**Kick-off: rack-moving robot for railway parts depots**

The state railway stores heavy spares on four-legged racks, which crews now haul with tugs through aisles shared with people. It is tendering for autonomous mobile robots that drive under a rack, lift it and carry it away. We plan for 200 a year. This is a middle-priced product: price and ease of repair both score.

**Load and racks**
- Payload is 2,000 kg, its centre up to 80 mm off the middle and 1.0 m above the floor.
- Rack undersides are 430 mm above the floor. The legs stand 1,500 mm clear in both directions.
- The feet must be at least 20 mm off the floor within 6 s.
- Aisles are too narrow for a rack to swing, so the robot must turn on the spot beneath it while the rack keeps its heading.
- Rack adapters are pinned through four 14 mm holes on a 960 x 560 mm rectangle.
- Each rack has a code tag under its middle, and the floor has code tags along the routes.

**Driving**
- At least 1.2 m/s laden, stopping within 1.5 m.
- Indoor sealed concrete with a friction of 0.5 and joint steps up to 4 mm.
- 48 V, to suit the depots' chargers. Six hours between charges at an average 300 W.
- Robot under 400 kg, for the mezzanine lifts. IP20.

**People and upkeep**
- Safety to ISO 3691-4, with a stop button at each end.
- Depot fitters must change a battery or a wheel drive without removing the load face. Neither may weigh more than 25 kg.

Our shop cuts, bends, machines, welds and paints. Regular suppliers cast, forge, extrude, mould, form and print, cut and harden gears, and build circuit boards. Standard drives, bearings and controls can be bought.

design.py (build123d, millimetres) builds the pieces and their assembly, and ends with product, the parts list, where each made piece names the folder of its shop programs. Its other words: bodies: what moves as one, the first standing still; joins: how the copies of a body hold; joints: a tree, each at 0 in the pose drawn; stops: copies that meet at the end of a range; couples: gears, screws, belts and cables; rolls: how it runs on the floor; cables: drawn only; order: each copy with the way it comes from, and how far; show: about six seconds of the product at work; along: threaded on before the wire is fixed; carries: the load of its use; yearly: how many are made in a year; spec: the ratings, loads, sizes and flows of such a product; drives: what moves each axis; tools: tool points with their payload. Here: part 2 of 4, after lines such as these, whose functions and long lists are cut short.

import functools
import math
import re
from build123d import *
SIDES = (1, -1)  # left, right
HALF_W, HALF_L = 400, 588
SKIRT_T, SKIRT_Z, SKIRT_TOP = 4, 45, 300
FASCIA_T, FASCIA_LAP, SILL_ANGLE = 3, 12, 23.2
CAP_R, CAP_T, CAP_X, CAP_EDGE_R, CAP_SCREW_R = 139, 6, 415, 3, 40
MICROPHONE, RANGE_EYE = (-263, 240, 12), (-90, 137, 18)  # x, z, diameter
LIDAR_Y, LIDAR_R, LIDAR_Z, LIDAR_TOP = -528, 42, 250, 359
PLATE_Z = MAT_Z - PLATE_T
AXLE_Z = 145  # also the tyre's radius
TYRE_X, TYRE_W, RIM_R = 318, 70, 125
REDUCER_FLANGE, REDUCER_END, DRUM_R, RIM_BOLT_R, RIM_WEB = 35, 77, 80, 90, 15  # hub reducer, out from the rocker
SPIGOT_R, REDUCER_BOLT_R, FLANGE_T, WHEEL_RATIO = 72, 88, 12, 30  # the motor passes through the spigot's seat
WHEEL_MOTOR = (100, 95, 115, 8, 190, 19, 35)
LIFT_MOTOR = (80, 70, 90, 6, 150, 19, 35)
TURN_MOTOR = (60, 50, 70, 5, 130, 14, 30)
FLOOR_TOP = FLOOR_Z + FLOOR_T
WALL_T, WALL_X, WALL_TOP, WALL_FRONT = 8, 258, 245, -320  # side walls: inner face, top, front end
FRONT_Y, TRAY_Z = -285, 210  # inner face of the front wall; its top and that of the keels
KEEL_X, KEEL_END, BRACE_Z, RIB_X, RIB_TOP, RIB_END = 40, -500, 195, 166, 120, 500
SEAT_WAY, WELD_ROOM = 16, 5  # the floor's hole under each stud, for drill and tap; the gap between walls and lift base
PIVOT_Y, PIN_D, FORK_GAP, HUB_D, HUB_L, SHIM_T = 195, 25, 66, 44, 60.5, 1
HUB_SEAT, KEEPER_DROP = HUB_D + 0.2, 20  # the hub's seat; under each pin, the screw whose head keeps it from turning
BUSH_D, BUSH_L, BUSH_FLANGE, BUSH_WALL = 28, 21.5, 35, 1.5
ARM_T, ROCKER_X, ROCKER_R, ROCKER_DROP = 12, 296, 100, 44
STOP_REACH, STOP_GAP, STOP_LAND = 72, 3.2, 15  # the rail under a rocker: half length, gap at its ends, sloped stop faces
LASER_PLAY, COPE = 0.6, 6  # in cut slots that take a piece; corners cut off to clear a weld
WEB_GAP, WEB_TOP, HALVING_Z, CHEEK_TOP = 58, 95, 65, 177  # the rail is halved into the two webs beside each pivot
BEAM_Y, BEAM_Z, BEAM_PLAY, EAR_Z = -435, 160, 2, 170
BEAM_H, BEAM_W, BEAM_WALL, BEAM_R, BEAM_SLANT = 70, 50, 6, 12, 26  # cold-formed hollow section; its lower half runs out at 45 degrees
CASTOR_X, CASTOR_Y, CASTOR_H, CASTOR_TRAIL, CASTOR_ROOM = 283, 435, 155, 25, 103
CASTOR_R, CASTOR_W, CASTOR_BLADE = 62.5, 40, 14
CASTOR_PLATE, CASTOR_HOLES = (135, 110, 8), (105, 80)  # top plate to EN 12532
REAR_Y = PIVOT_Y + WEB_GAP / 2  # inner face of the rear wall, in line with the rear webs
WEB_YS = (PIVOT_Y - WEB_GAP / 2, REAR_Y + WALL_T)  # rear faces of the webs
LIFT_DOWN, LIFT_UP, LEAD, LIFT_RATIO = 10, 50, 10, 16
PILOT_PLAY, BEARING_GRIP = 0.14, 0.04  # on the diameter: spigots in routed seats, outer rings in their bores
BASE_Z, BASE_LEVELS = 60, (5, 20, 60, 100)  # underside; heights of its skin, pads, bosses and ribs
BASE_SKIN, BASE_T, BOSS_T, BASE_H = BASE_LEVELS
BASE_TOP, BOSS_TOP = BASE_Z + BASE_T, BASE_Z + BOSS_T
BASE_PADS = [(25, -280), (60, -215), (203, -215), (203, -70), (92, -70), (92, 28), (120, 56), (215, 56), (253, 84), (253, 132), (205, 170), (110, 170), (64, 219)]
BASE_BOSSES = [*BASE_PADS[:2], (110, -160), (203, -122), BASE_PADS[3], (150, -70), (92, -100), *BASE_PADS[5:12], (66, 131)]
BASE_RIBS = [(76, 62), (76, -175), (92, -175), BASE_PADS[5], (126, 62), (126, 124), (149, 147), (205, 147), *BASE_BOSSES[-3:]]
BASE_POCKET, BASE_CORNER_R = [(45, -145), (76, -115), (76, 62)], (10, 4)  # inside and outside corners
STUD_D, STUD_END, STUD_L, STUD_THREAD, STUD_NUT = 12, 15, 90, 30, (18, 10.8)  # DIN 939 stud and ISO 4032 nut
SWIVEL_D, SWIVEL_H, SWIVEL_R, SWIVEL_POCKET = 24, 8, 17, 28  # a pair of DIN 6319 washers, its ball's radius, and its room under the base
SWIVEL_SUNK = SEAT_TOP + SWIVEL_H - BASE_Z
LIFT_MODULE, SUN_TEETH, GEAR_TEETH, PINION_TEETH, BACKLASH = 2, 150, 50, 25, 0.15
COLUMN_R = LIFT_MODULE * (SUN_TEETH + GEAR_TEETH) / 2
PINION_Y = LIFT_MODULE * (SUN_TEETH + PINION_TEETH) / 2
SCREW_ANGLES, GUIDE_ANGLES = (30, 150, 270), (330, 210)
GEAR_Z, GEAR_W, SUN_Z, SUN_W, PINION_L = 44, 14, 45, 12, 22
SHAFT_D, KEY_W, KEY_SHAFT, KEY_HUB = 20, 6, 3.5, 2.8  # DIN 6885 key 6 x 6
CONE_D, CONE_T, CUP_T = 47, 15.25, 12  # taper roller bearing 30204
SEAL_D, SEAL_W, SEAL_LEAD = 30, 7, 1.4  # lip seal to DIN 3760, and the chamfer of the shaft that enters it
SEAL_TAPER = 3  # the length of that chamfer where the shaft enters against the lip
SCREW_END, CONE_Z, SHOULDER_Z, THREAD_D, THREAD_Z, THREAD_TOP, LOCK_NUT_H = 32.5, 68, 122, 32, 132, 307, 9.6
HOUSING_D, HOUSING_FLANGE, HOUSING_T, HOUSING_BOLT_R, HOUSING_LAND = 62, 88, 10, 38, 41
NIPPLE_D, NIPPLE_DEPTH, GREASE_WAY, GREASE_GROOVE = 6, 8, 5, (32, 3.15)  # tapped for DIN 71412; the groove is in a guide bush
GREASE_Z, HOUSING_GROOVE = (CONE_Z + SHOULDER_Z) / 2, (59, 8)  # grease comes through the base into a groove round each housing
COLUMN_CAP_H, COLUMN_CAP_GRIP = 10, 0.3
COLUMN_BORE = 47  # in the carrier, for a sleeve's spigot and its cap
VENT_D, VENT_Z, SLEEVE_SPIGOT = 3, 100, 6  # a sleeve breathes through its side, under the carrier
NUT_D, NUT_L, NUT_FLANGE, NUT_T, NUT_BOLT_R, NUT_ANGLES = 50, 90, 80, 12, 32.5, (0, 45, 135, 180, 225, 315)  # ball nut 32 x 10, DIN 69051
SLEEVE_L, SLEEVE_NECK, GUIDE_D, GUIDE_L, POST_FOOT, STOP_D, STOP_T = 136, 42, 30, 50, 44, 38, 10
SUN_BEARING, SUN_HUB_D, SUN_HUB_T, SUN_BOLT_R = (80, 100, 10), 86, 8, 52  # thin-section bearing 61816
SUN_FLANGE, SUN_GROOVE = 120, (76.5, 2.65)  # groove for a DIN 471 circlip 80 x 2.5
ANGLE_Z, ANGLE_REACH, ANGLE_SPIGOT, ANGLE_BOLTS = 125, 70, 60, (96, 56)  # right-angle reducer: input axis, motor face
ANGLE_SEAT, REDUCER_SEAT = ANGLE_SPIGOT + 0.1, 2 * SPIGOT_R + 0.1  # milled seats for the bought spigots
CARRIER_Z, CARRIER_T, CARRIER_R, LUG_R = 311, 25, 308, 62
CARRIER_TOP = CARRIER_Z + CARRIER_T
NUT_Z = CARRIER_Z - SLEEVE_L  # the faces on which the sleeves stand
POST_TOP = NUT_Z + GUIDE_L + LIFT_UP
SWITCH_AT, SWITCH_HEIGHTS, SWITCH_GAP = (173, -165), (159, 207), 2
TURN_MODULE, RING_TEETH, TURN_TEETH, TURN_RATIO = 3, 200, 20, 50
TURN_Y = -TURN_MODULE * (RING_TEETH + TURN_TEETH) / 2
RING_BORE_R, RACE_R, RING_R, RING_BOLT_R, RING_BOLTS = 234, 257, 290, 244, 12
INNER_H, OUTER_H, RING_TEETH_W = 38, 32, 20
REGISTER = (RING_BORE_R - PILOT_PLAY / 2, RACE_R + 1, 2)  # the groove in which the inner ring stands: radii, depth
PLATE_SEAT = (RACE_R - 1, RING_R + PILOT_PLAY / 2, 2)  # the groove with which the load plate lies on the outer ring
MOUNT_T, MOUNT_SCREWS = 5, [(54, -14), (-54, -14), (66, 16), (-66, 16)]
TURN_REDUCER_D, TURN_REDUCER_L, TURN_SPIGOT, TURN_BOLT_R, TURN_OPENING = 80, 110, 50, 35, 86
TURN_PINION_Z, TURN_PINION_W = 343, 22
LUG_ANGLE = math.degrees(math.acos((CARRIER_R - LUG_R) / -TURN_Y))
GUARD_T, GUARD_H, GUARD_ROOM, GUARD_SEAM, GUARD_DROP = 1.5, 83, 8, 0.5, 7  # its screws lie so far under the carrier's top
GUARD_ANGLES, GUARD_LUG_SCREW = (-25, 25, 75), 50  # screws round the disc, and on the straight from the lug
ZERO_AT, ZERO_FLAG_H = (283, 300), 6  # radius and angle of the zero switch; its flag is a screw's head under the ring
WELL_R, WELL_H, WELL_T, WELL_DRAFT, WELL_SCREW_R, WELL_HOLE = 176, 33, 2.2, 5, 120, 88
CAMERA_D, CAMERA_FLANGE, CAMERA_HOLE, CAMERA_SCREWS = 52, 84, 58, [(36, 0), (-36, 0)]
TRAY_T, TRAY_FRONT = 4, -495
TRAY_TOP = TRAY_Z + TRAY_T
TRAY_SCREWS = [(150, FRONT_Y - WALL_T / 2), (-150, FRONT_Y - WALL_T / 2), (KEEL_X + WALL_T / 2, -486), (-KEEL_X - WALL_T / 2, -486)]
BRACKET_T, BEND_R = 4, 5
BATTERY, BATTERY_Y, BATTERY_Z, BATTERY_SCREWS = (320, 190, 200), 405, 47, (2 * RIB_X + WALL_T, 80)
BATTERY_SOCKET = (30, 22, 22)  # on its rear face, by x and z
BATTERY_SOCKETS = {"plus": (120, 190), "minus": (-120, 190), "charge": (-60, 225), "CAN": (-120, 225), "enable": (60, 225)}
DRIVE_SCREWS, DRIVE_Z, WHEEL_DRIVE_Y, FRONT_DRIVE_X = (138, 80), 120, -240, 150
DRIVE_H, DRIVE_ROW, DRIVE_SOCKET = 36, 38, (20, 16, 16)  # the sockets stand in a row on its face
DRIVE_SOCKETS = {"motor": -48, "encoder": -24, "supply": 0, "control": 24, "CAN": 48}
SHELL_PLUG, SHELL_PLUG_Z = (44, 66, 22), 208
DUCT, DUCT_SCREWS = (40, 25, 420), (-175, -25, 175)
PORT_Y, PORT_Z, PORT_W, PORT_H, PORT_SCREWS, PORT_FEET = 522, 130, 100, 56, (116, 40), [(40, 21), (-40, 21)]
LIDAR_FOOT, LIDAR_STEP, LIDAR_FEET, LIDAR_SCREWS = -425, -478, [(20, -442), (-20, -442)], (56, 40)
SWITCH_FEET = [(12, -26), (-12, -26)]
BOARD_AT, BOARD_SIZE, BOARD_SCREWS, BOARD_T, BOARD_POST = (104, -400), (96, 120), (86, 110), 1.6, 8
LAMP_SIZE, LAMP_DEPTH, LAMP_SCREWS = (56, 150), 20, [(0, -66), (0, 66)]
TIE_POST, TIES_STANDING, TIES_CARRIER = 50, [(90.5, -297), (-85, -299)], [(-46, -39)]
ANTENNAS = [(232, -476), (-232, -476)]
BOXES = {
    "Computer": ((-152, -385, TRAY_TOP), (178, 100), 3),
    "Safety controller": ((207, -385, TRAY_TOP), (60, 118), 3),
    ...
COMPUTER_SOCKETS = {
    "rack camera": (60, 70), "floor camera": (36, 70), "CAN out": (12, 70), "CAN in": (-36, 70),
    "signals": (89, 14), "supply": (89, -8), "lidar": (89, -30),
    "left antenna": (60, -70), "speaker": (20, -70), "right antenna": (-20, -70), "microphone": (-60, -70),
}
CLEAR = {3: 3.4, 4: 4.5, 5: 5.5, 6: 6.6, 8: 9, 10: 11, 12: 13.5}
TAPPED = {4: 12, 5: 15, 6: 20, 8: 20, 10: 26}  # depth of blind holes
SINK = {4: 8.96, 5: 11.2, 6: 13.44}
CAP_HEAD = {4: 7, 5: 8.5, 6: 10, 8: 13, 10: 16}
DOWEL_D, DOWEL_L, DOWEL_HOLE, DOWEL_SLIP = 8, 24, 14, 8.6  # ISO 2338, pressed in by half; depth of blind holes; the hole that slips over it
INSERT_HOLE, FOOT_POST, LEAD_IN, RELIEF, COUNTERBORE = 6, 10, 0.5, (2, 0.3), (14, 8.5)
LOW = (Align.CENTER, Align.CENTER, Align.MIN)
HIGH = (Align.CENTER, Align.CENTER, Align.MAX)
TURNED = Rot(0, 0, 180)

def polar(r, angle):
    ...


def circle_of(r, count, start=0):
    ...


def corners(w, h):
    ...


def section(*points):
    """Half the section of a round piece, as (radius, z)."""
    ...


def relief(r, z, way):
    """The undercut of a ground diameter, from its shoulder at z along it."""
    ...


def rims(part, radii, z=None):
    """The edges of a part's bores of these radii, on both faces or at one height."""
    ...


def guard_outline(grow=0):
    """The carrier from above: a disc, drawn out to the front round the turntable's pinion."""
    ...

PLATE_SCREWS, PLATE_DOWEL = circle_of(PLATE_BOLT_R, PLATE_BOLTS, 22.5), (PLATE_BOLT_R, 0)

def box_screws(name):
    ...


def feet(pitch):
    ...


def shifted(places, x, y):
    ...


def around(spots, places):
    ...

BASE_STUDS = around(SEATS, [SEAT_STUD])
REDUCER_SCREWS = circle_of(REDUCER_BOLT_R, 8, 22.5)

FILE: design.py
def make_pivot_shim():
    """DIN 988. One lies at each end of a hub and one under its circlip, picked from 0.1 to 2 thick to suit the welded fork."""
    with BuildPart() as shim:
        Cylinder(BUSH_FLANGE / 2, SHIM_T, align=LOW)
        Hole(PIN_D / 2 + 0.03)
    return shim.part


PIN_GRIP, PIN_PLAY, PIN_HEAD, PIN_NOTCH = FORK_GAP + 2 * WALL_T + SHIM_T + 0.5, 0.04, (41, 5), CAP_HEAD[6] + 0.4
PIN_GROOVE = (23.9, 1.3)  # for a DIN 471 circlip 25 x 1.2


def make_pivot_pin():
    r, head, groove, end = (PIN_D - PIN_PLAY) / 2, PIN_HEAD[0] / 2, PIN_GROOVE[0] / 2, -PIN_GRIP - 4.5
    neck = [(r, -PIN_GRIP), (groove, -PIN_GRIP), (groove, -PIN_GRIP - PIN_GROOVE[1]), (r, -PIN_GRIP - PIN_GROOVE[1])]
    with BuildPart() as pin:
        revolve(section((0, PIN_HEAD[1]), (head - 1, PIN_HEAD[1]), (head, PIN_HEAD[1] - 1), (head, 0), *relief(r, 0, -1), *neck, (r, end + 1), (r - 1, end), (0, end)), Axis.Z)
        with Locations((0, -KEEPER_DROP)):
            Cylinder(PIN_NOTCH / 2, PIN_HEAD[1], align=LOW, mode=Mode.SUBTRACT)
    return pin.part


def circlip(groove, thick, back, lug, lug_width, hole, gap):
    """DIN 471, as it sits in its groove; it thins from its back towards its lugs."""
    inner, across = groove / 2, gap / 2 + lug_width / 2
    with BuildPart() as clip:
        with BuildSketch() as flat:
            with Locations((0, 0.2 * back)):
                Circle(inner + 0.8 * back)
            with Locations((-across, -0.6 * inner), (across, -0.6 * inner)):
                Rectangle(lug_width, inner + lug, align=(Align.CENTER, Align.MAX))
            Circle(inner + lug, mode=Mode.INTERSECT)
            Circle(inner, mode=Mode.SUBTRACT)
            Rectangle(gap, inner + 2 * lug, align=(Align.CENTER, Align.MAX), mode=Mode.SUBTRACT)
            fillet(flat.vertices(), 0.15 * back)
            down = math.sqrt((inner + lug - hole) ** 2 - across**2)
            with Locations((-across, -down), (across, -down)):
                Circle(hole / 2, mode=Mode.SUBTRACT)
        extrude(amount=thick)
    return clip.part


def make_pin_circlip():
    return circlip(PIN_GROOVE[0], 1.2, 3, 4.4, 4, 2, 4.2)


def stop_angle(reach, below, gap):
    """How far an arm turns until its edge, below the pivot, comes down on a corner that is reach away and gap lower."""
    return round(math.degrees(math.asin((below + gap) / math.hypot(reach, below + gap)) - math.asin(below / math.hypot(reach, below + gap))), 2)


ROCKER_SWING = stop_angle(STOP_REACH, ROCKER_DROP, STOP_GAP)
BEAM_SWING = stop_angle(KEEL_X + WALL_T, BEAM_H / 2, BEAM_PLAY)


def make_stop_rail():
    """Its ends slope so that the rocker lands flat on them."""
    end = AXLE_Z - ROCKER_DROP - STOP_GAP
    half = [(STOP_REACH, FLOOR_TOP), (STOP_REACH, end), (STOP_REACH - STOP_LAND, end + STOP_LAND * math.tan(math.radians(ROCKER_SWING)))]
    with BuildPart() as rail:
        with BuildSketch():
            Polygon(*[(PIVOT_Y + y, z) for y, z in half], *[(PIVOT_Y - y, z) for y, z in half[::-1]], align=None)
            with Locations(*[(y - WALL_T / 2, HALVING_Z) for y in WEB_YS]):
                Rectangle(WALL_T + LASER_PLAY, HALVING_Z, align=(Align.CENTER, Align.MAX), mode=Mode.SUBTRACT)
        extrude(amount=ARM_T)
    return rail.part


def make_castor_plate():
    with BuildPart() as plate:
        with BuildSketch():
            RectangleRounded(*CASTOR_PLATE[:2], 8)
        extrude(amount=-CASTOR_PLATE[2])
        Cylinder(45, 17.8, align=HIGH)  # swivel race
        Cylinder(12, 26, align=HIGH)  # king pin
        with Locations(*corners(*CASTOR_HOLES)):
            Hole(CLEAR[10] / 2)
    return plate.part


CASTOR_AXLE = Location((0, CASTOR_TRAIL, CASTOR_R - CASTOR_H), (0, 90, 0))


def make_castor_fork():
    low = CASTOR_R - CASTOR_H
    with BuildPart() as fork:
        with Locations((0, 0, -18)):
            Cylinder(48, 10, align=HIGH)
        with BuildSketch(Plane.YZ):
            Polygon((-35, -27), (CASTOR_TRAIL - 18, low - 12), (CASTOR_TRAIL + 21, low), (45, -27), align=None)
            with Locations((CASTOR_TRAIL, low)):
                Circle(22)
                Circle(10.1, mode=Mode.SUBTRACT)
        extrude(amount=CASTOR_BLADE / 2, both=True)
        Hole(12.1, 26.2)
    return fork.part


def make_castor_wheels():
    with BuildPart() as wheels:
        with Locations(*[CASTOR_AXLE * Pos(Z=side * (CASTOR_BLADE + CASTOR_W + 0.4) / 2) for side in SIDES]):
            Cylinder(CASTOR_R, CASTOR_W)
        fillet(wheels.edges().filter_by(GeomType.CIRCLE), 5)
        with Locations(CASTOR_AXLE):
            Cylinder(10, CASTOR_BLADE + 2 * CASTOR_W + 3)
    return wheels.part


# ---- Motors and reducers: bought, each drawn by its outside
def motor_case(size):
    """A braked servo motor: the flange's face is z = 0, the power and encoder sockets are on +y."""
    flange, spigot, circle, screw, length, shaft, reach = size
    with BuildPart() as case:
        with BuildSketch():
            Rectangle(flange, flange)
            Circle(circle / 2 + screw + 1, mode=Mode.INTERSECT)
        extrude(amount=0.16 * length - length)
        with Locations(*[(x, y, -MOTOR_FLANGE) for x, y in corners(flange, flange)]):  # room for the screws and their key
            Box(2 * (flange / 2 - circle / 8**0.5 + screw), 2 * (flange / 2 - circle / 8**0.5 + screw), length, align=HIGH, mode=Mode.SUBTRACT)
        Cylinder(0.38 * flange, length, align=HIGH)  # encoder cover
        chamfer(case.faces().sort_by(Axis.Z)[0].edges(), 3)
        Cylinder(spigot / 2 - 0.02, 3, align=LOW)
        with Locations(*[(x, flange / 2, -0.7 * length) for x in MOTOR_SOCKETS]):
            Box(*MOTOR_SOCKET, align=(Align.CENTER, Align.MIN, Align.CENTER))
        with Locations(*circle_of(circle / 2, 4, 45)):
            Hole(CLEAR[screw] / 2, MOTOR_FLANGE)
        Hole(shaft / 2 + 0.1, 0.6 * length)
    return case.part


MOTOR_FLANGE, MOTOR_SOCKET, MOTOR_SOCKETS = 10, (16, 18, 24), (-10, 10)
MOTOR_KEYS = {19: (6, 2.5), 14: (5, 2)}  # by shaft: width, height over the shaft


def motor_shaft(size):
    """With its DIN 6885 key fitted."""
    length, shaft, reach = size[4:]
    width, stand = MOTOR_KEYS[shaft]
    with BuildPart() as rotor:
        with Locations((0, 0, reach)):
            Cylinder(shaft / 2, reach + 0.6 * length - 0.2, align=HIGH)
        chamfer(rotor.edges().filter_by(GeomType.CIRCLE), 0.5)
        with BuildSketch(Plane((0, 0, reach / 2 + 3), x_dir=(0, 0, 1), z_dir=(1, 0, 0))):
            SlotOverall(reach - 10, width)
        extrude(amount=shaft / 2 + stand)
    return rotor.part


def reducer_input(size, length):
    """The keyed hub that takes a motor's shaft, with the sun shaft; z = 0 is the motor's face."""
    shaft, reach = size[5:]
    width, stand = MOTOR_KEYS[shaft]
    with BuildPart() as hub:
        revolve(section((shaft / 2, 7), (shaft / 2 + 1, 6), (shaft, 6), (shaft, reach + 5), (6, reach + 5), (6, length), (0, length), (0, reach + 0.3), (shaft / 2, reach + 0.3)), Axis.Z)
        Box(shaft / 2 + stand + 0.3, width, reach + 0.3, align=(Align.MIN, Align.CENTER, Align.MIN), mode=Mode.SUBTRACT)
    return hub.part


def motor_seat(size, length):
    """The hollows of a reducer's case on its motor side; z = 0 is the motor's face."""
    flange, spigot, circle, screw, _, shaft, reach = size
    with BuildPart() as seat:
        mouth = [(0, 0), (spigot / 2, 0), (spigot / 2, 4), (shaft / 2 + 4, 4), (shaft / 2 + 4, 5.8)]
        revolve(section(*mouth, (shaft + 0.2, 5.8), (shaft + 0.2, reach + 5.2), (6.1, reach + 5.2), (6.1, length), (0, length)), Axis.Z)
        with Locations(*circle_of(circle / 2, 4, 45)):
            Cylinder(screw / 2, 2 * screw, align=LOW)
    return seat.part


def make_wheel_motor():
    return motor_case(WHEEL_MOTOR)


def make_wheel_motor_shaft():
    return motor_shaft(WHEEL_MOTOR)


OUTPUT_BACK = REDUCER_FLANGE - FLANGE_T


def make_hub_reducer():
    with BuildPart() as case:
        flange = [(ROCKER_R - 2, 0), (ROCKER_R - 2, FLANGE_T), (75, FLANGE_T), (75, OUTPUT_BACK - 0.2), (55, OUTPUT_BACK - 0.2)]
        revolve(section((0, -ARM_T), (SPIGOT_R - 1, -ARM_T), (SPIGOT_R - 0.02, 1 - ARM_T), (SPIGOT_R - 0.02, 0), *flange, (55, 60), (0, 60)), Axis.Z)
        add(Pos(Z=-ARM_T) * motor_seat(WHEEL_MOTOR, 80), mode=Mode.SUBTRACT)
        with Locations(*REDUCER_SCREWS):
            Hole(CLEAR[8] / 2)
    return case.part


def make_hub_reducer_input():
    return reducer_input(WHEEL_MOTOR, ARM_T + 60)


def make_hub_reducer_output():
    with BuildPart() as drum:
        outside = [(55.1, OUTPUT_BACK), (100, OUTPUT_BACK), (100, REDUCER_FLANGE), (DRUM_R - 0.02, REDUCER_FLANGE), (DRUM_R - 0.02, REDUCER_END - 2), (DRUM_R - 2, REDUCER_END)]
        revolve(section(*outside, (0, REDUCER_END), (0, 60.2), (55.1, 60.2)), Axis.Z)
        with Locations(*circle_of(RIM_BOLT_R, 8)):
            Hole(4)
        with BuildSketch():  # the case's screws go in through these notches
            with PolarLocations(REDUCER_BOLT_R + 10, len(REDUCER_SCREWS), 22.5):
                SlotCenterToCenter(20, CAP_HEAD[8] + 2)
        extrude(amount=REDUCER_FLANGE, mode=Mode.SUBTRACT)
        with Locations(*[(x, y, REDUCER_END) for x, y in circle_of(CAP_SCREW_R, 3)]):
            Hole(2, 11)
    return drum.part


RIM_SEAT = ROCKER_X + ARM_T + REDUCER_FLANGE - TYRE_X  # from the rim's inner edge to the reducer's flange


def make_rim():
    inner, web = RIM_R - 10, RIM_SEAT + RIM_WEB
    with BuildPart() as rim:
        outside = [(inner, 0), (RIM_R, 0), (RIM_R, TYRE_W), (inner, TYRE_W)]
        revolve(section(*outside, (inner - 6, web), (DRUM_R + 0.5, web), (DRUM_R, web - 0.5), (DRUM_R, RIM_SEAT + 1), (DRUM_R + 1, RIM_SEAT), (inner - 6, RIM_SEAT)), Axis.Z)
        with Locations(*circle_of(RIM_BOLT_R, 8)):
            Hole(CLEAR[8] / 2)
    return rim.part


def make_tyre():
    with BuildPart() as tyre:
        Cylinder(AXLE_Z, TYRE_W, align=LOW)
        fillet(tyre.edges().filter_by(GeomType.CIRCLE), 6)
        Hole(RIM_R)
    return tyre.part


def keyway(z, length):
    """A key, or the seat for it, on the +x side of a shaft along z."""
    return Plane((SHAFT_D / 2 - KEY_SHAFT, 0, z), x_dir=(0, 0, 1), z_dir=(1, 0, 0)) * key(length)


def key(length):
    with BuildPart() as bar:
        with BuildSketch():
            SlotOverall(length, KEY_W)
        extrude(amount=KEY_W)
    return bar.part


def make_gear_key():
    return keyway(0, 14)


def make_pinion_key():
    return keyway(0, 20)


def output_shaft(inside, shoulder):
    """A reducer's keyed output along z, from within the case, with a shoulder for its pinion and a tapped end."""
    end = shoulder + PINION_L - 0.5
    with BuildPart() as shaft:
        revolve(section((0, -inside), (12.5, -inside), (12.5, shoulder), (SHAFT_D / 2 - 0.01, shoulder), (SHAFT_D / 2 - 0.01, end), (2.5, end), (2.5, end - 14), (0, end - 14)), Axis.Z)
        add(keyway(shoulder + 10.5, 20), mode=Mode.SUBTRACT)
    return shaft.part


ANGLE_MOTOR = Location((0, -ANGLE_REACH, ANGLE_Z), (-90, 0, 90))  # the lift motor's face on its reducer
LIFT_SHOULDER, TURN_SHOULDER = BASE_TOP - GEAR_Z - PINION_L, TURN_PINION_Z - CARRIER_TOP


def make_lift_reducer():
    with BuildPart() as case:
        with BuildSketch():
            RectangleRounded(ANGLE_BOLTS[0] + 18, 80, 8)
        extrude(amount=10)
        Cylinder(ANGLE_SPIGOT / 2 - 0.02, 4, align=HIGH)
        Cylinder(39, ANGLE_Z, align=LOW)
        with BuildSketch(Plane.XZ.offset(-40)):
            with Locations((0, ANGLE_Z)):
                RectangleRounded(80, 80, 5)
        extrude(amount=40 + ANGLE_REACH)
        add(ANGLE_MOTOR * motor_seat(LIFT_MOTOR, ANGLE_REACH - 12), mode=Mode.SUBTRACT)
        Hole(12.6, ANGLE_Z + 8.2)
        with Locations(*corners(*ANGLE_BOLTS)):
            Hole(CLEAR[6] / 2, 10)
    return case.part


def make_lift_reducer_input():
    return reducer_input(LIFT_MOTOR, ANGLE_REACH - 12.7)


def make_lift_reducer_output():
    return output_shaft(ANGLE_Z + 8, LIFT_SHOULDER)


def make_lift_motor():
    return motor_case(LIFT_MOTOR)


def make_lift_motor_shaft():
    return motor_shaft(LIFT_MOTOR)


TURN_BOLTS = circle_of(TURN_BOLT_R, 4, 45)


def make_turn_reducer():
    with BuildPart() as case:
        with BuildSketch(Plane.XY.offset(-TURN_REDUCER_L)):  # the motor's adapter
            RectangleRounded(62, 62, 5)
        extrude(amount=25)
        Cylinder(TURN_REDUCER_D / 2, TURN_REDUCER_L - 25, align=HIGH)
        Cylinder(TURN_SPIGOT / 2 - 0.02, MOUNT_T, align=LOW)
        add(Pos(Z=-TURN_REDUCER_L) * motor_seat(TURN_MOTOR, 70), mode=Mode.SUBTRACT)
        Hole(12.6, 45.2)
        with Locations(*TURN_BOLTS):
            Hole(3, 14)
    return case.part


def make_turn_reducer_input():
    return reducer_input(TURN_MOTOR, TURN_REDUCER_L - 45.2)


def make_turn_reducer_output():
    return output_shaft(45, TURN_SHOULDER)


def make_turn_motor():
    return motor_case(TURN_MOTOR)


def make_turn_motor_shaft():
    return motor_shaft(TURN_MOTOR)


# ---- Gears
def gear_face(module, teeth, bore=0):
    """Involute teeth of 20 degrees, one of them on +x."""
    pressure, pitch = math.radians(20), module * teeth / 2
    base, root, tip = pitch * math.cos(pressure), pitch - 1.25 * module, pitch + module

    def half_tooth(r):
        roll = math.acos(min(base / r, 1))
        return math.degrees((math.pi * module / 2 - BACKLASH) / (2 * pitch) + math.tan(pressure) - pressure - math.tan(roll) + roll)

    edges, start = [], max(base, root)
    for k in range(teeth):
        middle = 360 * k / teeth
        rise, fall = ([polar(r, middle + way * half_tooth(r)) for r in (start, pitch, tip)] for way in (-1, 1))
        feet = [polar(root, middle + way * half_tooth(root)) for way in (-1, 1)]
        edges += [Edge.make_three_point_arc(*rise), Edge.make_line(rise[2], fall[2]), Edge.make_three_point_arc(*fall[::-1])]
        if start > root:
            edges += [Edge.make_line(feet[0], rise[0]), Edge.make_line(fall[0], feet[1])]
        edges.append(Edge.make_line(feet[1], polar(root, middle + 360 / teeth - half_tooth(root))))
    return Face(Wire(edges), [Wire.make_circle(bore)] if bore else [])


def keyed_gear(module, teeth, width, length, hub):
    with BuildPart() as gear:
        extrude(gear_face(module, teeth), width, dir=(0, 0, 1))
        Cylinder(hub / 2, length, align=LOW)
        if hub == SEAL_D:
            chamfer(rims(gear, [hub / 2], length), SEAL_LEAD)
        r = SHAFT_D / 2
        revolve(section((0, 0), (r + LEAD_IN, 0), (r, LEAD_IN), (r, length - LEAD_IN), (r + LEAD_IN, length), (0, length)), Axis.Z, mode=Mode.SUBTRACT)
        Box(r + KEY_HUB, KEY_W, length, align=(Align.MIN, Align.CENTER, Align.MIN), mode=Mode.SUBTRACT)
    return gear.part


# Module, teeth, width of the teeth, length, hub
SCREW_GEAR = (LIFT_MODULE, GEAR_TEETH, GEAR_W, CONE_Z - GEAR_Z, SEAL_D)
LIFT_PINION = (LIFT_MODULE, PINION_TEETH, GEAR_W, PINION_L, 36)
TURN_PINION = (TURN_MODULE, TURN_TEETH, TURN_PINION_W, PINION_L, 36)


def make_screw_gear():
    return keyed_gear(*SCREW_GEAR)


def make_lift_pinion():
    return keyed_gear(*LIFT_PINION)


def make_turn_pinion():
    return keyed_gear(*TURN_PINION)


SUN_WINDOWS, SUN_LIP = (100, 70, 6), 95  # circle, diameter and number of the windows; bore of the lip
SUN_SEAT = SUN_BEARING[1] - BEARING_GRIP


def make_sun_gear():
    with BuildPart() as sun:
        web = SUN_WINDOWS[0] + SUN_WINDOWS[1] / 2 + 5
        Cylinder(web, SUN_W, align=LOW)
        Hole(SUN_LIP / 2)
        Hole(SUN_SEAT / 2, SUN_BEARING[2])
        chamfer(rims(sun, [SUN_SEAT / 2], 0), LEAD_IN)
        with PolarLocations(SUN_WINDOWS[0], SUN_WINDOWS[2]):
            Hole(SUN_WINDOWS[1] / 2)
        extrude(gear_face(LIFT_MODULE, SUN_TEETH, web), SUN_W, dir=(0, 0, 1))
    return sun.part


def make_end_washer():
    with BuildPart() as washer:
        Cylinder(14, 3.5, align=LOW)
        with Locations((0, 0, 3.5)):
            CounterSinkHole(CLEAR[5] / 2, SINK[5] / 2, counter_sink_angle=90)
    return washer.part


# ---- Lift
SCREW_SPOTS = [Pos(*polar(COLUMN_R, a)) for a in SCREW_ANGLES]
GUIDE_SPOTS = [Pos(*polar(COLUMN_R, a)) * TURNED for a in GUIDE_ANGLES]  # each sleeve has one screw towards the middle
COLUMNS = [spot * Rot(Z=turn) for spot, turn in zip(SCREW_SPOTS + GUIDE_SPOTS, (0, 120, 0, 0, 0))]  # turned so that their nipples stand free
HOUSING_SCREWS, SLEEVE_SCREWS = circle_of(HOUSING_BOLT_R, 4, 45), circle_of(NUT_BOLT_R, 3, 90)
NUT_SCREWS = [polar(NUT_BOLT_R, a) for a in NUT_ANGLES]


def radial(r, angle, z):
    """A place on a round piece's rim; its z points outward."""
    return Plane((*polar(r, angle), z), x_dir=(0, 0, 1), z_dir=polar(1, angle)).location


# Grease nipples: in the base behind each bearing housing and over the sun gear's teeth, and in the flange of a nut or bush
BOSS_BACKS = [y - spot.position.Y for spot, y in zip(SCREW_SPOTS, (BASE_BOSSES[-2][1], BASE_BOSSES[-2][1], BASE_POCKET[0][1]))]
BOSS_NIPPLES = [spot * radial(back, 90, GREASE_Z - BASE_Z) for spot, back in zip(SCREW_SPOTS, BOSS_BACKS)]
HOUSING_INLET, FLANGE_NIPPLE = radial(HOUSING_GROOVE[0] / 2, 90, GREASE_Z - BOSS_TOP), radial(NUT_FLANGE / 2, 22.5, -NUT_T / 2)
SLEEVE_VENT = radial(NUT_FLANGE / 2, 90, VENT_Z)
GEAR_NIPPLE = Pos(*polar(LIFT_MODULE * SUN_TEETH / 2, 318), BOSS_T)


def grease_hole(depth):
    with BuildPart() as hole:
        Cylinder(NIPPLE_D / 2, NIPPLE_DEPTH, align=HIGH)
        Cylinder(GREASE_WAY / 2, depth, align=HIGH)
    return hole.part


def make_grease_nipple():
    with BuildPart() as nipple:
        with BuildSketch():
            RegularPolygon(3.5, 6, major_radius=False, rotation=30)
        extrude(amount=3)
        head = [(3, 3), (2.45, 4.4), (2.45, 5.8), (3.25, 6.8), (3.25, 7.9), (1.6, 10.5), (0, 10.5)]
        revolve(section((0, -5.5), (2.4, -5.5), (NIPPLE_D / 2, -4.9), *head), Axis.Z)
    return nipple.part


def both_halves(half):
    return half + [(-x, y) for x, y in half[::-1]]


def base_terrace(half, hollow=False):
    """An outline that is the same left and right, with room for the cutter in its inside corners."""
    points = [Vector(point) for point in both_halves(half)]
    inside = [b for a, b, c in zip(points[-1:] + points, points, points[1:] + points[:1]) if ((b - a).cross(c - b).Z < 0) != hollow]
    with BuildSketch() as terrace:
        Polygon(*points, align=None)
        for spots, r in zip((inside, [point for point in points if point not in inside]), BASE_CORNER_R):
            if spots:
                fillet([terrace.vertices().sort_by_distance(spot)[0] for spot in spots], r)
    return terrace.sketch


def base_terraces():
    """The outlines of the base's skin, pads, bosses and ribs."""
    with BuildSketch() as skin:
        with Locations((0, (FRONT_Y + REAR_Y) / 2)):
            RectangleRounded(2 * (WALL_X - WELD_ROOM), REAR_Y - FRONT_Y - 2 * WELD_ROOM, 10)
    return [skin.sketch, base_terrace(BASE_PADS), base_terrace(BASE_BOSSES) - base_terrace(BASE_POCKET, True), base_terrace(BASE_RIBS)]


def make_lift_base():
    """A deep beam between the rear screws and two ribs to the front one keep each screw upright: 0.35 mrad under the rated
    load, 0.5 mrad with it 100 mm off centre. Its skin is the lid of the gear train."""
    with BuildPart() as base:
        for outline, low, high in zip(base_terraces(), (0, *BASE_LEVELS), BASE_LEVELS):
            extrude(Pos(Z=low) * outline, high - low)
        Hole(SUN_HUB_D / 2)
        with Locations(*SCREW_SPOTS):
            Hole(HOUSING_D / 2)
        with Locations(*GUIDE_SPOTS):
            Hole(GUIDE_D / 2)
        with Locations((0, PINION_Y)):
            Hole(ANGLE_SEAT / 2)
        chamfer(rims(base, [SUN_HUB_D / 2, ANGLE_SEAT / 2], BASE_T) + rims(base, [HOUSING_D / 2, GUIDE_D / 2], BOSS_T), LEAD_IN)
        with Locations(*BASE_STUDS):
            Hole(CLEAR[STUD_D] / 2)
            Hole(SWIVEL_POCKET / 2, SWIVEL_SUNK)
        with Locations(*[(x, y, BOSS_T) for x, y in around(SCREW_SPOTS, HOUSING_SCREWS)]):
            Hole(3, TAPPED[6])
        with Locations(*circle_of(SUN_BOLT_R, 4, 45), *shifted(corners(*ANGLE_BOLTS), 0, PINION_Y)):
            Hole(3)
        with Locations(*shifted(SWITCH_FEET, *SWITCH_AT)):
            Hole(2.5)
        with Locations(*box_screws("Inertial unit")):
            Hole(2)
        add([place * grease_hole(depth) for place, depth in zip(BOSS_NIPPLES + [GEAR_NIPPLE], BOSS_BACKS + [BOSS_T])], mode=Mode.SUBTRACT)
    return base.part


def make_bearing_housing():
    """z = 0 is the underside of the flange. The two cups sit back to back on the land in the middle, and a seal closes each end."""
    low, high = -BOSS_T, HOUSING_T
    land_low, land_high = CONE_Z + CONE_T - BOSS_TOP, SHOULDER_Z - CONE_T - BOSS_TOP
    r, cup, flange = (HOUSING_D - PILOT_PLAY) / 2, (CONE_D - BEARING_GRIP) / 2, HOUSING_FLANGE / 2
    floor, (start, end) = HOUSING_GROOVE[0] / 2, (GREASE_Z - BOSS_TOP + way * HOUSING_GROOVE[1] / 2 for way in (-1, 1))
    outside = [(r - 1, low), (r, low + 1), (r, start), (floor, start), (floor, end), (r, end), (r, 0), (flange, 0), (flange, high - 0.5), (flange - 0.5, high)]
    inside = [(cup + 0.5, high), (cup, high - 0.5), (cup, land_high), (HOUSING_LAND / 2, land_high), (HOUSING_LAND / 2, land_low), (cup, land_low), (cup, low + 0.5), (cup + 0.5, low)]
    with BuildPart() as housing:
        revolve(section(*outside, *inside), Axis.Z)
        with Locations(*HOUSING_SCREWS):
            Hole(CLEAR[6] / 2)
        with Locations(HOUSING_INLET):
            Hole(GREASE_WAY / 2, floor)
    return housing.part


def make_shaft_seal():
    """Its air side is z = 0; the lip is drawn as it sits on the shaft."""
    r, h = SEAL_D / 2, (CONE_D - SEAL_D) / 2
    ring = [(0.93, 0), (1, 0.1), (1, 0.9), (0.93, 1), (0.76, 1), (0.72, 0.95), (0.72, 0.28)]
    lip = [(0.3, 0.28), (0.25, 0.42), (0.4, 0.6), (0.4, 0.85), (0.3, 0.95), (0.23, 0.95), (0, 0.72), (0.2, 0.28), (0.22, 0)]
    with BuildPart() as seal:
        revolve(section(*[(r + u * h, v * SEAL_W) for u, v in ring], *[(r + u * SEAL_W, v * SEAL_W) for u, v in lip]), Axis.Z)
    return seal.part


def make_bearing_cup():
    with BuildPart() as cup:
        revolve(section((18.2, 0), (CONE_D / 2 - 1, 0), (CONE_D / 2, 1), (CONE_D / 2, CUP_T), (21, CUP_T)), Axis.Z)
    return cup.part


def make_bearing_cone():
    """The inner ring, with its rollers and cage as one band."""
    with BuildPart() as cone:
        revolve(section((SHAFT_D / 2, 1.25), (14, 1.25), (14, 2.5), (18.73, 2.5), (20.95, 12), (16, 13), (16, CONE_T), (SHAFT_D / 2 + 1, CONE_T), (SHAFT_D / 2, CONE_T - 1)), Axis.Z)
    return cone.part


GEAR_KEY_Z = (GEAR_Z + BASE_Z) / 2


def make_ball_screw():
    """Its end is machined for the seal, the bearings, the gear and a lock nut; z = 0 is its shoulder."""
    r, start, top, end = SHAFT_D / 2, THREAD_Z - SHOULDER_Z, THREAD_TOP - SHOULDER_Z, SCREW_END - SHOULDER_Z
    collar = [(SEAL_D / 2 - SEAL_LEAD, 0), (SEAL_D / 2, SEAL_TAPER), (SEAL_D / 2, start), (THREAD_D / 2, start + 1)]
    with BuildPart() as screw:
        revolve(section((0, end), (r - 0.6, end), (r, end + 0.6), (r, 0), *collar, (THREAD_D / 2, top - 1.5), (THREAD_D / 2 - 1.5, top), (0, top)), Axis.Z)
        add(keyway(GEAR_KEY_Z - SHOULDER_Z, 14), mode=Mode.SUBTRACT)
    return screw.part


def make_ball_nut():
    with BuildPart() as nut:
        Cylinder(NUT_FLANGE / 2, NUT_T, align=HIGH)
        Box(NUT_FLANGE, 62, NUT_T, align=HIGH, mode=Mode.INTERSECT)
        Cylinder(NUT_D / 2 - 0.01, NUT_L - NUT_T, align=LOW)
        chamfer(nut.faces().sort_by(Axis.Z)[-1].edges(), 0.8)
        Hole(THREAD_D / 2 + 0.2)
        with Locations(*NUT_SCREWS):
            Hole(CLEAR[8] / 2, NUT_T)
        add(FLANGE_NIPPLE * grease_hole(NUT_FLANGE / 2), mode=Mode.SUBTRACT)
    return nut.part


def make_lock_nut():
    with BuildPart() as nut:
        Cylinder(16, LOCK_NUT_H, align=LOW)
        Hole(SHAFT_D / 2)
        with PolarLocations(16, 4):
            Box(4, 4, 2 * LOCK_NUT_H, mode=Mode.SUBTRACT)
    return nut.part


def make_sleeve():
    """Stands on a ball nut or a guide bush and is piloted in the carrier."""
    r, bore, neck, pilot, top = NUT_FLANGE / 2, NUT_D / 2, SLEEVE_NECK / 2, (COLUMN_BORE - PILOT_PLAY) / 2, SLEEVE_L + SLEEVE_SPIGOT
    outside = [(r - 0.5, 0), (r, 0.5), (r, SLEEVE_L - 0.5), (r - 0.5, SLEEVE_L), (pilot, SLEEVE_L), (pilot, top - 1), (COLUMN_BORE / 2 - 1, top)]
    inside = [(neck, top), (neck, SLEEVE_L - 20), (bore, SLEEVE_L - 24), (bore, 1), (bore + 1, 0)]
    with BuildPart() as sleeve:
        revolve(section(*outside, *inside), Axis.Z)
        with Locations(*NUT_SCREWS, *[(x, y, SLEEVE_L) for x, y in SLEEVE_SCREWS]):
            Hole(4, TAPPED[8])
        with Locations(SLEEVE_VENT):
            Hole(VENT_D / 2, r)
    return sleeve.part


def make_column_cap():
    """Pressed flush into the carrier, it shuts a column off from above; its rim has the oversize of a DIN 3760 seal."""
    r, low = (COLUMN_BORE + COLUMN_CAP_GRIP) / 2, -COLUMN_CAP_H
    with BuildPart() as cap:
        revolve(section((r - 2, low), (r - 0.6, low), (r, low + 1.5), (r, -0.5), (r - 0.5, 0), (0, 0), (0, -2), (r - 2, -2)), Axis.Z)
    return cap.part


# A post's play in the base and in its bush. The columns find their line in their pilots' play: the sleeves' screws are tightened last, with the lift down.
POST_STOP, POST_PLAY = NUT_Z - NUT_T - LIFT_DOWN - BOSS_TOP, (PILOT_PLAY, 0.08)

def make_guide_post():
    """Its foot is the lift's lower stop; z = 0 is the top of its boss."""
    r, foot, stop, top = (GUIDE_D - POST_PLAY[1]) / 2, POST_FOOT / 2, POST_STOP, POST_TOP - BOSS_TOP
    spigot, low = (GUIDE_D - POST_PLAY[0]) / 2, 2 - BOSS_T
    with BuildPart() as post:
        outside = [(0, low), (spigot - 1, low), (spigot, low + 1), *relief(spigot, 0, -1)[::-1], (foot, 0), (foot, stop - 0.5), (foot - 0.5, stop)]
        revolve(section(*outside, *relief(r, stop, 1), (r, top - 1), (r - 1, top), (0, top)), Axis.Z)
        with Locations((0, 0, low), (0, 0, top)):
            Hole(5, TAPPED[10])
    return post.part


def make_guide_bush():
    r, bore, flange = NUT_D / 2 - 0.015, GUIDE_D / 2, NUT_FLANGE / 2
    with BuildPart() as bush:
        outside = [(bore + 1, -NUT_T), (flange - 0.5, -NUT_T), (flange, 0.5 - NUT_T), (flange, 0), (r, 0), (r, GUIDE_L - 1), (r - 1, GUIDE_L)]
        revolve(section(*outside, (bore + 0.5, GUIDE_L), (bore, GUIDE_L - 0.5), (bore, 1 - NUT_T)), Axis.Z)
        with Locations(*NUT_SCREWS):
            Hole(CLEAR[8] / 2, NUT_T)
        with Locations((0, 0, -NUT_T / 2)):
            Cylinder(GREASE_GROOVE[0] / 2, GREASE_GROOVE[1], mode=Mode.SUBTRACT)
        add(FLANGE_NIPPLE * grease_hole(flange), mode=Mode.SUBTRACT)
    return bush.part


def make_stop_washer():
    with BuildPart() as washer:
        Cylinder(STOP_D / 2, STOP_T, align=LOW)
        chamfer(washer.edges().filter_by(GeomType.CIRCLE), 0.5)
        Hole(CLEAR[10] / 2)
    return washer.part


def make_sun_hub():
    """Hollow, for the floor camera; z = 0 is the underside of the flange."""
    seat, r, clip = SUN_BEARING[0] / 2, (SUN_HUB_D - PILOT_PLAY) / 2, SUN_Z - BASE_TOP
    shoulder, end, groove, under, flange = clip + SUN_BEARING[2], clip - 8, SUN_GROOVE[0] / 2, clip - SUN_GROOVE[1], SUN_FLANGE / 2
    outside = [(seat - 1, end), (seat, end + 1), (seat, under), (groove, under), (groove, clip), (seat, clip), (seat, shoulder), (r - 0.5, shoulder), (r, shoulder + 0.5)]
    outside += [(r, 0), (flange, 0), (flange, SUN_HUB_T - 0.5), (flange - 0.5, SUN_HUB_T)]
    with BuildPart() as hub:
        revolve(section(*outside, (CAMERA_HOLE / 2, SUN_HUB_T), (CAMERA_HOLE / 2, end)), Axis.Z)
        with Locations(*circle_of(SUN_BOLT_R, 4, 45)):
            Hole(CLEAR[6] / 2)
        with Locations(*[(x, y, SUN_HUB_T) for x, y in CAMERA_SCREWS]):
            Hole(2, TAPPED[4])
    return hub.part


def ball_ring(inner, outer):
    with BuildPart() as ring:
        Cylinder(outer / 2, SUN_BEARING[2], align=LOW)
        Hole(inner / 2)
        chamfer(ring.edges().filter_by(GeomType.CIRCLE), 0.4)
    return ring.part


def make_sun_bearing_inner():
    return ball_ring(SUN_BEARING[0], 89.9)


def make_sun_bearing_outer():
    return ball_ring(90, SUN_BEARING[1])


def make_sun_circlip():
    return circlip(SUN_GROOVE[0], 2.5, 7.4, 8.6, 6, 3, 9.3)


def guard_screws():
    """Planes on the carrier's edge that face outward, for the guard's half on +x."""
    dx, dy = polar(1, LUG_ANGLE - 90)
    spots = [(polar(CARRIER_R, a), polar(1, a)) for a in GUARD_ANGLES] + [((LUG_R * dx - GUARD_LUG_SCREW * dy, TURN_Y + LUG_R * dy + GUARD_LUG_SCREW * dx), (dx, dy))]
    return [Plane(at, x_dir=(0, 0, 1), z_dir=way).location for at, way in spots]


FLIPPED = Rot(0, 180, 0)
RING_SCREWS, INNER_Z = circle_of(RING_BOLT_R, RING_BOLTS, 15), CARRIER_TOP - REGISTER[2]
CARRIER_WINDOWS = [(*polar(115, a), 45) for a in range(0, 360, 60)]


def make_carrier():
    with BuildPart() as carrier:
        extrude(guard_outline(), CARRIER_T, dir=(0, 0, 1))
        Hole(CAMERA_HOLE / 2)
        with Locations(*COLUMNS):
            Hole(COLUMN_BORE / 2)
        chamfer(rims(carrier, [COLUMN_BORE / 2], 0), LEAD_IN)
        for x, y, r in CARRIER_WINDOWS:
            with Locations((x, y)):
                Hole(r)
        with Locations((0, TURN_Y)):
            Hole(TURN_OPENING / 2)
        with Locations(*[(x, y, CARRIER_T) for x, y in around(COLUMNS, SLEEVE_SCREWS)]):
            CounterBoreHole(CLEAR[8] / 2, COUNTERBORE[0] / 2, COUNTERBORE[1])
        with BuildSketch(Plane.XY.offset(CARRIER_T)):
            Circle(REGISTER[1])
            Circle(REGISTER[0], mode=Mode.SUBTRACT)
        extrude(amount=-REGISTER[2], mode=Mode.SUBTRACT)
        with Locations(*[Pos(x, y) * Rot(X=180) for x, y in RING_SCREWS]):
            CounterBoreHole(CLEAR[8] / 2, COUNTERBORE[0] / 2, COUNTERBORE[1])
        with Locations(*shifted(MOUNT_SCREWS, 0, TURN_Y)):
            Hole(3)
        with Locations(*CAMERA_SCREWS, *TIES_CARRIER, *circle_of(WELL_SCREW_R, 3, 30)):
            Hole(2)
        with Locations(polar(*ZERO_AT)):
            Hole(6)
        with Locations(*[Pos(Z=CARRIER_T - GUARD_DROP) * half * spot for half in (Location(), FLIPPED) for spot in guard_screws()]):
            Hole(2, TAPPED[4])
    return carrier.part


# ---- Turntable
RING_Z = PLATE_Z + PLATE_SEAT[2] - OUTER_H
RACE_Z = RING_Z + 14  # the balls' circle


def make_slewing_ring_inner():
    with BuildPart() as ring:
        Cylinder(RACE_R - 0.1, INNER_H, align=LOW)
        Hole(RING_BORE_R)
        chamfer(rims(ring, [RING_BORE_R], 0), 1)
        with Locations((0, 0, RACE_Z - INNER_Z)):
            Torus(RACE_R, 5)  # the row of balls, as one ring
        with Locations(*RING_SCREWS):
            Hole(4, TAPPED[8])
    return ring.part


def make_slewing_ring_outer():
    with BuildPart() as ring:
        Cylinder(RING_R, OUTER_H, align=LOW)
        Hole(RACE_R)
        chamfer(rims(ring, [RING_R], OUTER_H), LEAD_IN)
        with Locations((0, 0, RACE_Z - RING_Z)):
            Torus(RACE_R, 5.1, mode=Mode.SUBTRACT)
        with Locations(*[(x, y, OUTER_H) for x, y in PLATE_SCREWS]):
            Hole(5, 20)
        with Locations((*PLATE_DOWEL, OUTER_H)):
            Hole(DOWEL_D / 2, DOWEL_HOLE)
        with Locations(polar(*ZERO_AT)):
            Hole(3, 13)
        extrude(gear_face(TURN_MODULE, RING_TEETH, RING_R), RING_TEETH_W, dir=(0, 0, 1))
    return ring.part


def make_motor_mount():
    """Its slots set the pinion's backlash."""
    with BuildPart() as mount:
        with BuildSketch() as outline:
            Polygon((-38, -46), (38, -46), (84, 4), (84, 40), (-84, 40), (-84, 4), align=None)
            fillet(outline.vertices(), 8)
            with Locations(*MOUNT_SCREWS):
                SlotOverall(CLEAR[6] + 3, CLEAR[6], rotation=90, mode=Mode.SUBTRACT)
        extrude(amount=MOUNT_T)
        Hole(TURN_SPIGOT / 2 + 0.1)
        with Locations(*[(x, y, MOUNT_T) for x, y in TURN_BOLTS]):
            CounterSinkHole(CLEAR[6] / 2, SINK[6] / 2, counter_sink_angle=90)
    return mount.part


def make_guard_half():
    with BuildPart() as guard:
        extrude(guard_outline(GUARD_T) - guard_outline(), GUARD_H / 2, both=True)
        split(bisect_by=Plane.YZ.offset(GUARD_SEAM))
        with Locations(*guard_screws()):
            Hole(CLEAR[4] / 2, 3 * GUARD_T)
    return guard.part


def make_guard_lid():
    """Covers the pinion and its mesh, which the load plate leaves bare when it stands across the robot."""
    with BuildPart() as lid:
        with BuildSketch():
            add(guard_outline(GUARD_T))
            Circle(RING_R + 3, mode=Mode.SUBTRACT)
            split(bisect_by=Plane.XZ.offset(CARRIER_R * math.cos(math.radians(LUG_ANGLE))))
        extrude(amount=GUARD_T)
    return lid.part


# ---- Brackets and tray
def bent_strip(points, width):
    """Sheet along a line of (y, z) corners, which is its middle."""
    with BuildPart() as strip:
        with BuildSketch(Plane.YZ):
            with BuildLine():
                FilletPolyline(*points, radius=BEND_R + BRACKET_T / 2)
            trace(line_width=BRACKET_T)
        extrude(amount=width / 2, both=True)
    return strip.part


MID = BRACKET_T / 2
SWITCH_STRIP = ([(-36, MID), (0, MID), (0, SWITCH_HEIGHTS[1] - BASE_TOP + 16)], 44)
PORT_STRIP = ([(31, MID), (-MID, MID), (-MID, PORT_Z - FLOOR_TOP + 35)], 136)
LIDAR_STRIP = ([(LIDAR_FOOT, MID), (LIDAR_STEP, MID), (LIDAR_STEP, LIDAR_Z - TRAY_TOP - MID), (LIDAR_Y - 36, LIDAR_Z - TRAY_TOP - MID)], 76)


def make_switch_bracket():
    with BuildPart() as bracket:
        add(bent_strip(*SWITCH_STRIP))
        with Locations(*SWITCH_FEET):
            Hole(CLEAR[5] / 2, BRACKET_T)
        with Locations(*[Location((0, 0, z - BASE_TOP), (90, 0, 0)) for z in SWITCH_HEIGHTS]):
            Hole(6.25, BRACKET_T)
    return bracket.part


def make_port_bracket():
    with BuildPart() as bracket:
        add(bent_strip(*PORT_STRIP))
        with Locations(*PORT_FEET):
            Hole(CLEAR[5] / 2, BRACKET_T)
        with BuildSketch(Plane.XZ):
            with Locations((0, PORT_Z - FLOOR_TOP)):
                RectangleRounded(84, 40, 8)
                with Locations(*corners(*PORT_SCREWS)):
                    Circle(2)
        extrude(amount=BRACKET_T, mode=Mode.SUBTRACT)
    return bracket.part


def make_lidar_bracket():
    with BuildPart() as bracket:
        add(bent_strip(*LIDAR_STRIP))
        with Locations(*LIDAR_FEET, *shifted(corners(*LIDAR_SCREWS), 0, LIDAR_Y)):
            Hole(CLEAR[4] / 2)
    return bracket.part


TRAY_BOXES = ("Computer", "Safety controller")


def make_tray():
    rear = FRONT_Y + 4
    with BuildPart() as tray:
        with BuildSketch():
            with Locations((0, (rear + TRAY_FRONT) / 2)):
                RectangleRounded(2 * WALL_X - 6, rear - TRAY_FRONT, 10)
            with Locations((0, rear)):  # the turntable's gearmotor rises and falls here
                RectangleRounded(2 * KEEL_X - 4, 2 * 108, 8, mode=Mode.SUBTRACT)
            with Locations(BOXES["Computer"][0][:2]):
                RectangleRounded(140, 90, 15, mode=Mode.SUBTRACT)
        extrude(amount=TRAY_T)
        with Locations(*TRAY_SCREWS):
            Hole(CLEAR[4] / 2)
        with Locations(*LIDAR_FEET, *TIES_STANDING, *[place for name in TRAY_BOXES for place in box_screws(name)]):
            Hole(2)
        with Locations(*shifted(corners(*BOARD_SCREWS), *BOARD_AT)):
            Hole(1.5)
        with Locations(*ANTENNAS):
            Hole(6.25)
    return tray.part


# ---- Boards
def make_distribution_board():
    with BuildPart() as board:
        Box(*BOARD_SIZE, BOARD_T, align=LOW)
        with Locations(*corners(*BOARD_SCREWS)):
            Hole(1.6)
    return board.part


def make_lamp_board():
    with BuildPart() as board:
        Box(*LAMP_SIZE, BOARD_T, align=LOW)
        with Locations(*LAMP_SCREWS):
            Hole(1.6)
    return board.part


# ---- Bought electrics, each drawn by its outside
def footed_box(name, size, sockets, base=None):
    """A case on a foot plate; sockets are (x, y, z, length, width, height) about their middles."""
    _, pitch, foot = BOXES[name]
    with BuildPart() as box:
        with BuildSketch():
            RectangleRounded(*(base or (max(pitch[0] + 12, size[0]), max(pitch[1] + 12, size[1]))), 3)
        extrude(amount=foot)
        with BuildSketch():
            RectangleRounded(size[0], size[1], min(size[:2]) / (2.05 if name in ("Contactor", "Speaker") else 12))
        extrude(amount=size[2])
        add([Pos(x, y, z) * Box(*block, mode=Mode.PRIVATE) for x, y, z, *block in sockets])
        with Locations(*feet(pitch)):
            Hole(CLEAR[4] / 2)
    return box.part


def make_computer():
    sockets = [(x - math.copysign(4, x), y, 22, 8, 16, 14) if x > 80 else (x, y - math.copysign(4, y), 22, 16, 8, 14) for x, y in COMPUTER_SOCKETS.values()]
    return footed_box("Computer", (164, 126, 42), sockets + [(x, 0, 46, 4, 118, 8) for x in range(-72, 73, 12)])


def make_safety_controller():
    return footed_box("Safety controller", (88, 104, 38), [(0, y, 42, 76, 12, 8) for y in (-42, 42)])


def make_converter():
    return footed_box("Converter", (96, 110, 30), [(0, -46, 34, 50, 12, 8)] + [(x, 10, 33, 4, 82, 6) for x in range(-40, 41, 10)])


def make_speaker():
    return footed_box("Speaker", (70, 70, 36), [(0, 0, 39, 14, 10, 6)])


def make_contactor():
    return footed_box("Contactor", (52, 52, 58), [(x, 0, 64, 10, 10, 12) for x in (-14, 14)] + [(0, -18, 61, 12, 8, 6)])


def make_precharge_unit():
    return footed_box("Precharge unit", (50, 44, 36), [(0, 0, 39, 40, 12, 6)])


def make_main_fuse():
    return footed_box("Main fuse", (32, 52, 34), [(0, y, 39, 10, 10, 10) for y in (-16, 16)] + [(0, 0, 37, 8, 8, 6)])


def make_distribution_block():
    return footed_box("Distribution block", (60, 80, 64), [(x, y, 67, 16, 18, 6) for x in (-16, 16) for y in (-26, 0, 26)] + [(0, 0, 67, 8, 8, 6), (0, 26, 67, 12, 18, 6)])


CHOPPER_SOCKET = (26, -17, 50)


def make_brake_chopper():
    x, y, top = CHOPPER_SOCKET
    return footed_box("Brake chopper", (68, 52, top - 6), [(x, y, top - 3, 12, 16, 6)] + [(u, 0, top - 3, 4, 44, 6) for u in range(-28, 13, 10)])


def make_shell_plug():
    """The leads of a shell end in its sides, and the frame's harness plugs into its back; z = 0 is its adhesive face."""
    w, h, depth = SHELL_PLUG
    with BuildPart() as plug:
        with BuildSketch():
            RectangleRounded(w, h, 3)
        extrude(amount=-depth)
        with Locations((0, 0, -depth)):
            Box(w - 16, h - 12, 12, align=HIGH)
    return plug.part


def make_inertial_unit():
    return footed_box("Inertial unit", (40, 40, 22), [(0, 0, 26, 12, 12, 8)])


def make_servo_drive():
    with BuildPart() as drive:
        Box(DRIVE_SCREWS[0] + 12, 100, 4, align=LOW)
        Box(DRIVE_SCREWS[0] - 14, 100, DRIVE_H, align=LOW)
        with Locations(*[(x, DRIVE_ROW, DRIVE_H) for x in DRIVE_SOCKETS.values()]):
            Box(*DRIVE_SOCKET, align=LOW)
        with Locations(*[(x, -12, DRIVE_H) for x in range(-54, 55, 12)]):
            Box(4, 68, 6, align=LOW)
        with Locations(*corners(*DRIVE_SCREWS)):
            Hole(CLEAR[4] / 2)
    return drive.part


def make_battery():
    """It hangs on the ribs by its two flanges; z = 0 is their underside."""
    bottom = BATTERY_Z - RIB_TOP
    with BuildPart() as battery:
        with Locations((0, 0, bottom)):
            Box(*BATTERY, align=LOW)
        fillet(battery.edges().filter_by(Axis.Z), 8)
        Box(BATTERY_SCREWS[0] + 18, BATTERY_SCREWS[1] + 24, 3, align=LOW)
        with Locations(*[(x, (BATTERY[1] + BATTERY_SOCKET[1]) / 2, z - RIB_TOP) for x, z in BATTERY_SOCKETS.values()]):
            Box(*BATTERY_SOCKET)
        with GridLocations(250, 0, 2, 1):  # handles
            with Locations((0, 30, bottom + BATTERY[2])):
                Box(12, 110, 24, align=LOW)
                Box(12, 86, 16, align=LOW, mode=Mode.SUBTRACT)
        with Locations(*corners(*BATTERY_SCREWS)):
            Hole(CLEAR[5] / 2, 4)
    return battery.part


def make_charging_port():
    reach = HALF_L - SKIRT_T - PORT_Y
    with BuildPart() as port:
        Box(PORT_SCREWS[0] + 14, PORT_H + 6, 4, align=LOW)
        with BuildSketch():
            RectangleRounded(PORT_W, PORT_H, 8)
        extrude(amount=reach)
        Box(60, 26, 18, align=HIGH)
        with BuildSketch(Plane.XY.offset(reach)):  # funnel round the power and CAN pins
            RectangleRounded(PORT_W - 12, PORT_H - 12, 10)
        extrude(amount=-22, taper=12, mode=Mode.SUBTRACT)
        for x, r in ((-24, 5), (24, 5), (-6, 1.5), (6, 1.5)):
            with Locations((x, 0, reach - 22)):
                Cylinder(r, 14, align=LOW)
        with Locations(*corners(*PORT_SCREWS)):
            Hole(CLEAR[4] / 2)
    return port.part


def make_duct():
    w, h, length = DUCT
    with BuildPart() as duct:
        Box(w, length, h, align=LOW)
        with Locations((0, 0, 2)):
            Box(w - 4, length, h, align=LOW, mode=Mode.SUBTRACT)
        with Locations(*[(0, y, 6) for y in range(-175, 176, 50)]):
            Box(w, 14, h, align=LOW, mode=Mode.SUBTRACT)
        with Locations(*[(0, y) for y in DUCT_SCREWS]):
            Hole(CLEAR[4] / 2)
    return duct.part


def make_lidar():
    with BuildPart() as lidar:
        with BuildSketch():
            RectangleRounded(76, 76, 10)
        extrude(amount=38)
        Cylinder(LIDAR_R - 8, 42, align=LOW)
        with Locations((0, 0, 40)):
            Cylinder(LIDAR_R, LIDAR_TOP - LIDAR_Z - 40, align=LOW)
        fillet(lidar.faces().sort_by(Axis.Z)[-1].edges(), 4)
        with Locations(*[Location((x, 38, 20), (-90, 0, 0)) for x in (-15, 15)]):  # safety outputs with supply; Ethernet
            Cylinder(7, 10, align=LOW)
        with Locations(*corners(*LIDAR_SCREWS)):
            Hole(2, 10)
    return lidar.part


def make_camera():
    """A code reader with its ring lamp; it looks along +z, and z = 0 is the back of its flange."""
    with BuildPart() as camera:
        outside = [(0, -44), (7, -44), (7, -36), (CAMERA_D / 2, -36), (CAMERA_D / 2, 0), (CAMERA_FLANGE / 2, 0), (CAMERA_FLANGE / 2, 4), (CAMERA_D / 2, 4), (CAMERA_D / 2, 30)]
        revolve(section(*outside, (23, 30), (23, 28), (11, 28), (9, 24), (0, 24)), Axis.Z)
        with Locations(*CAMERA_SCREWS):
            Hole(CLEAR[4] / 2)
    return camera.part


def make_proximity_switch():
    """M12 x 1; its face is z = 0."""
    with BuildPart() as switch:
        Cylinder(6, 42, align=HIGH)
        Cylinder(4.5, 50, align=HIGH)
    return switch.part


def hex_nut(d, flats, height):
    with BuildPart() as nut:
        with BuildSketch():
            RegularPolygon(flats / 2, 6, major_radius=False)
            Circle(d / 2, mode=Mode.SUBTRACT)
        extrude(amount=height)
    return nut.part


def make_castor_nut():
    return hex_nut(10, 16, 8.4)


def make_base_nut():
    return hex_nut(STUD_D, *STUD_NUT)


def make_dowel():
    with BuildPart() as dowel:
        Cylinder(DOWEL_D / 2, DOWEL_L, align=LOW)
        chamfer(dowel.edges().filter_by(GeomType.CIRCLE), 0.1 * DOWEL_D)
    return dowel.part


def make_sensor_nut():
    return hex_nut(12, 17, 4)


def make_switch_nut():
    return hex_nut(22, 26, 4)


def make_antenna():
    with BuildPart() as antenna:
        Cylinder(18, 24, align=LOW)
        fillet(antenna.edges().sort_by(Axis.Z)[-1], 10)
        Cylinder(6, 12, align=HIGH)
    return antenna.part


def panel_switch(collar, height, depth):
    """The fixed part of a switch for a 22 mm hole; z = 0 is the panel's front."""
    with BuildPart() as body:
        Cylinder(collar / 2, height, align=LOW)
        chamfer(body.edges().sort_by(Axis.Z)[-1], 0.8)
        Cylinder(11, 16, align=HIGH)
        Cylinder(10, depth, align=HIGH)
        with Locations(*[(x, y, -depth) for x, y in corners(9, 9)]):
            Box(0.8, 2.8, 7, align=HIGH)
    return body.part


def make_stop_body():
    with BuildPart() as body:
        add(panel_switch(30, 11, 38))
        with Locations((0, 0, 11)):
            Hole(9.1, 10)
    return body.part


def make_stop_head():
    with BuildPart() as head:
        with Locations((0, 0, 18)):
            Cylinder(25, 21, align=LOW)
        fillet(head.edges().group_by(Axis.Z)[-1], 6)
        with Locations((0, 0, 6)):
            Cylinder(9, 14, align=LOW)
    return head.part


def make_push_button():
    with BuildPart() as button:
        add(panel_switch(26, 2.2, 30))
        with BuildSketch(Plane.XY.offset(2.2)):  # light ring
            Circle(10)
            Circle(8.5, mode=Mode.SUBTRACT)
        extrude(amount=-0.6, mode=Mode.SUBTRACT)
    return button.part


def make_main_switch():
    with BuildPart() as switch:
        add(panel_switch(30, 8, 38))
        with BuildSketch(Plane.XY.offset(8)):
            SlotOverall(28, 8, rotation=90)
        extrude(amount=12)
    return switch.part


def panel_eye(d, depth):
    """A round sensor that is bonded into the fascia from behind; z = 0 is the fascia's front."""
    with BuildPart() as eye:
        r = d / 2 - 0.15
        revolve(section((0, -1), (r - 2, -1), (r - 1.5, 0.5), (r, 0.5), (r, -FASCIA_T - 0.05), (r + 4, -FASCIA_T - 0.05), (r + 4, -FASCIA_T - 2), (r, -FASCIA_T - 2), (r, -depth), (0, -depth)), Axis.Z)
    return eye.part


def make_microphone():
    return panel_eye(MICROPHONE[2], 12)


def make_range_eye():
    return panel_eye(RANGE_EYE[2], 26)
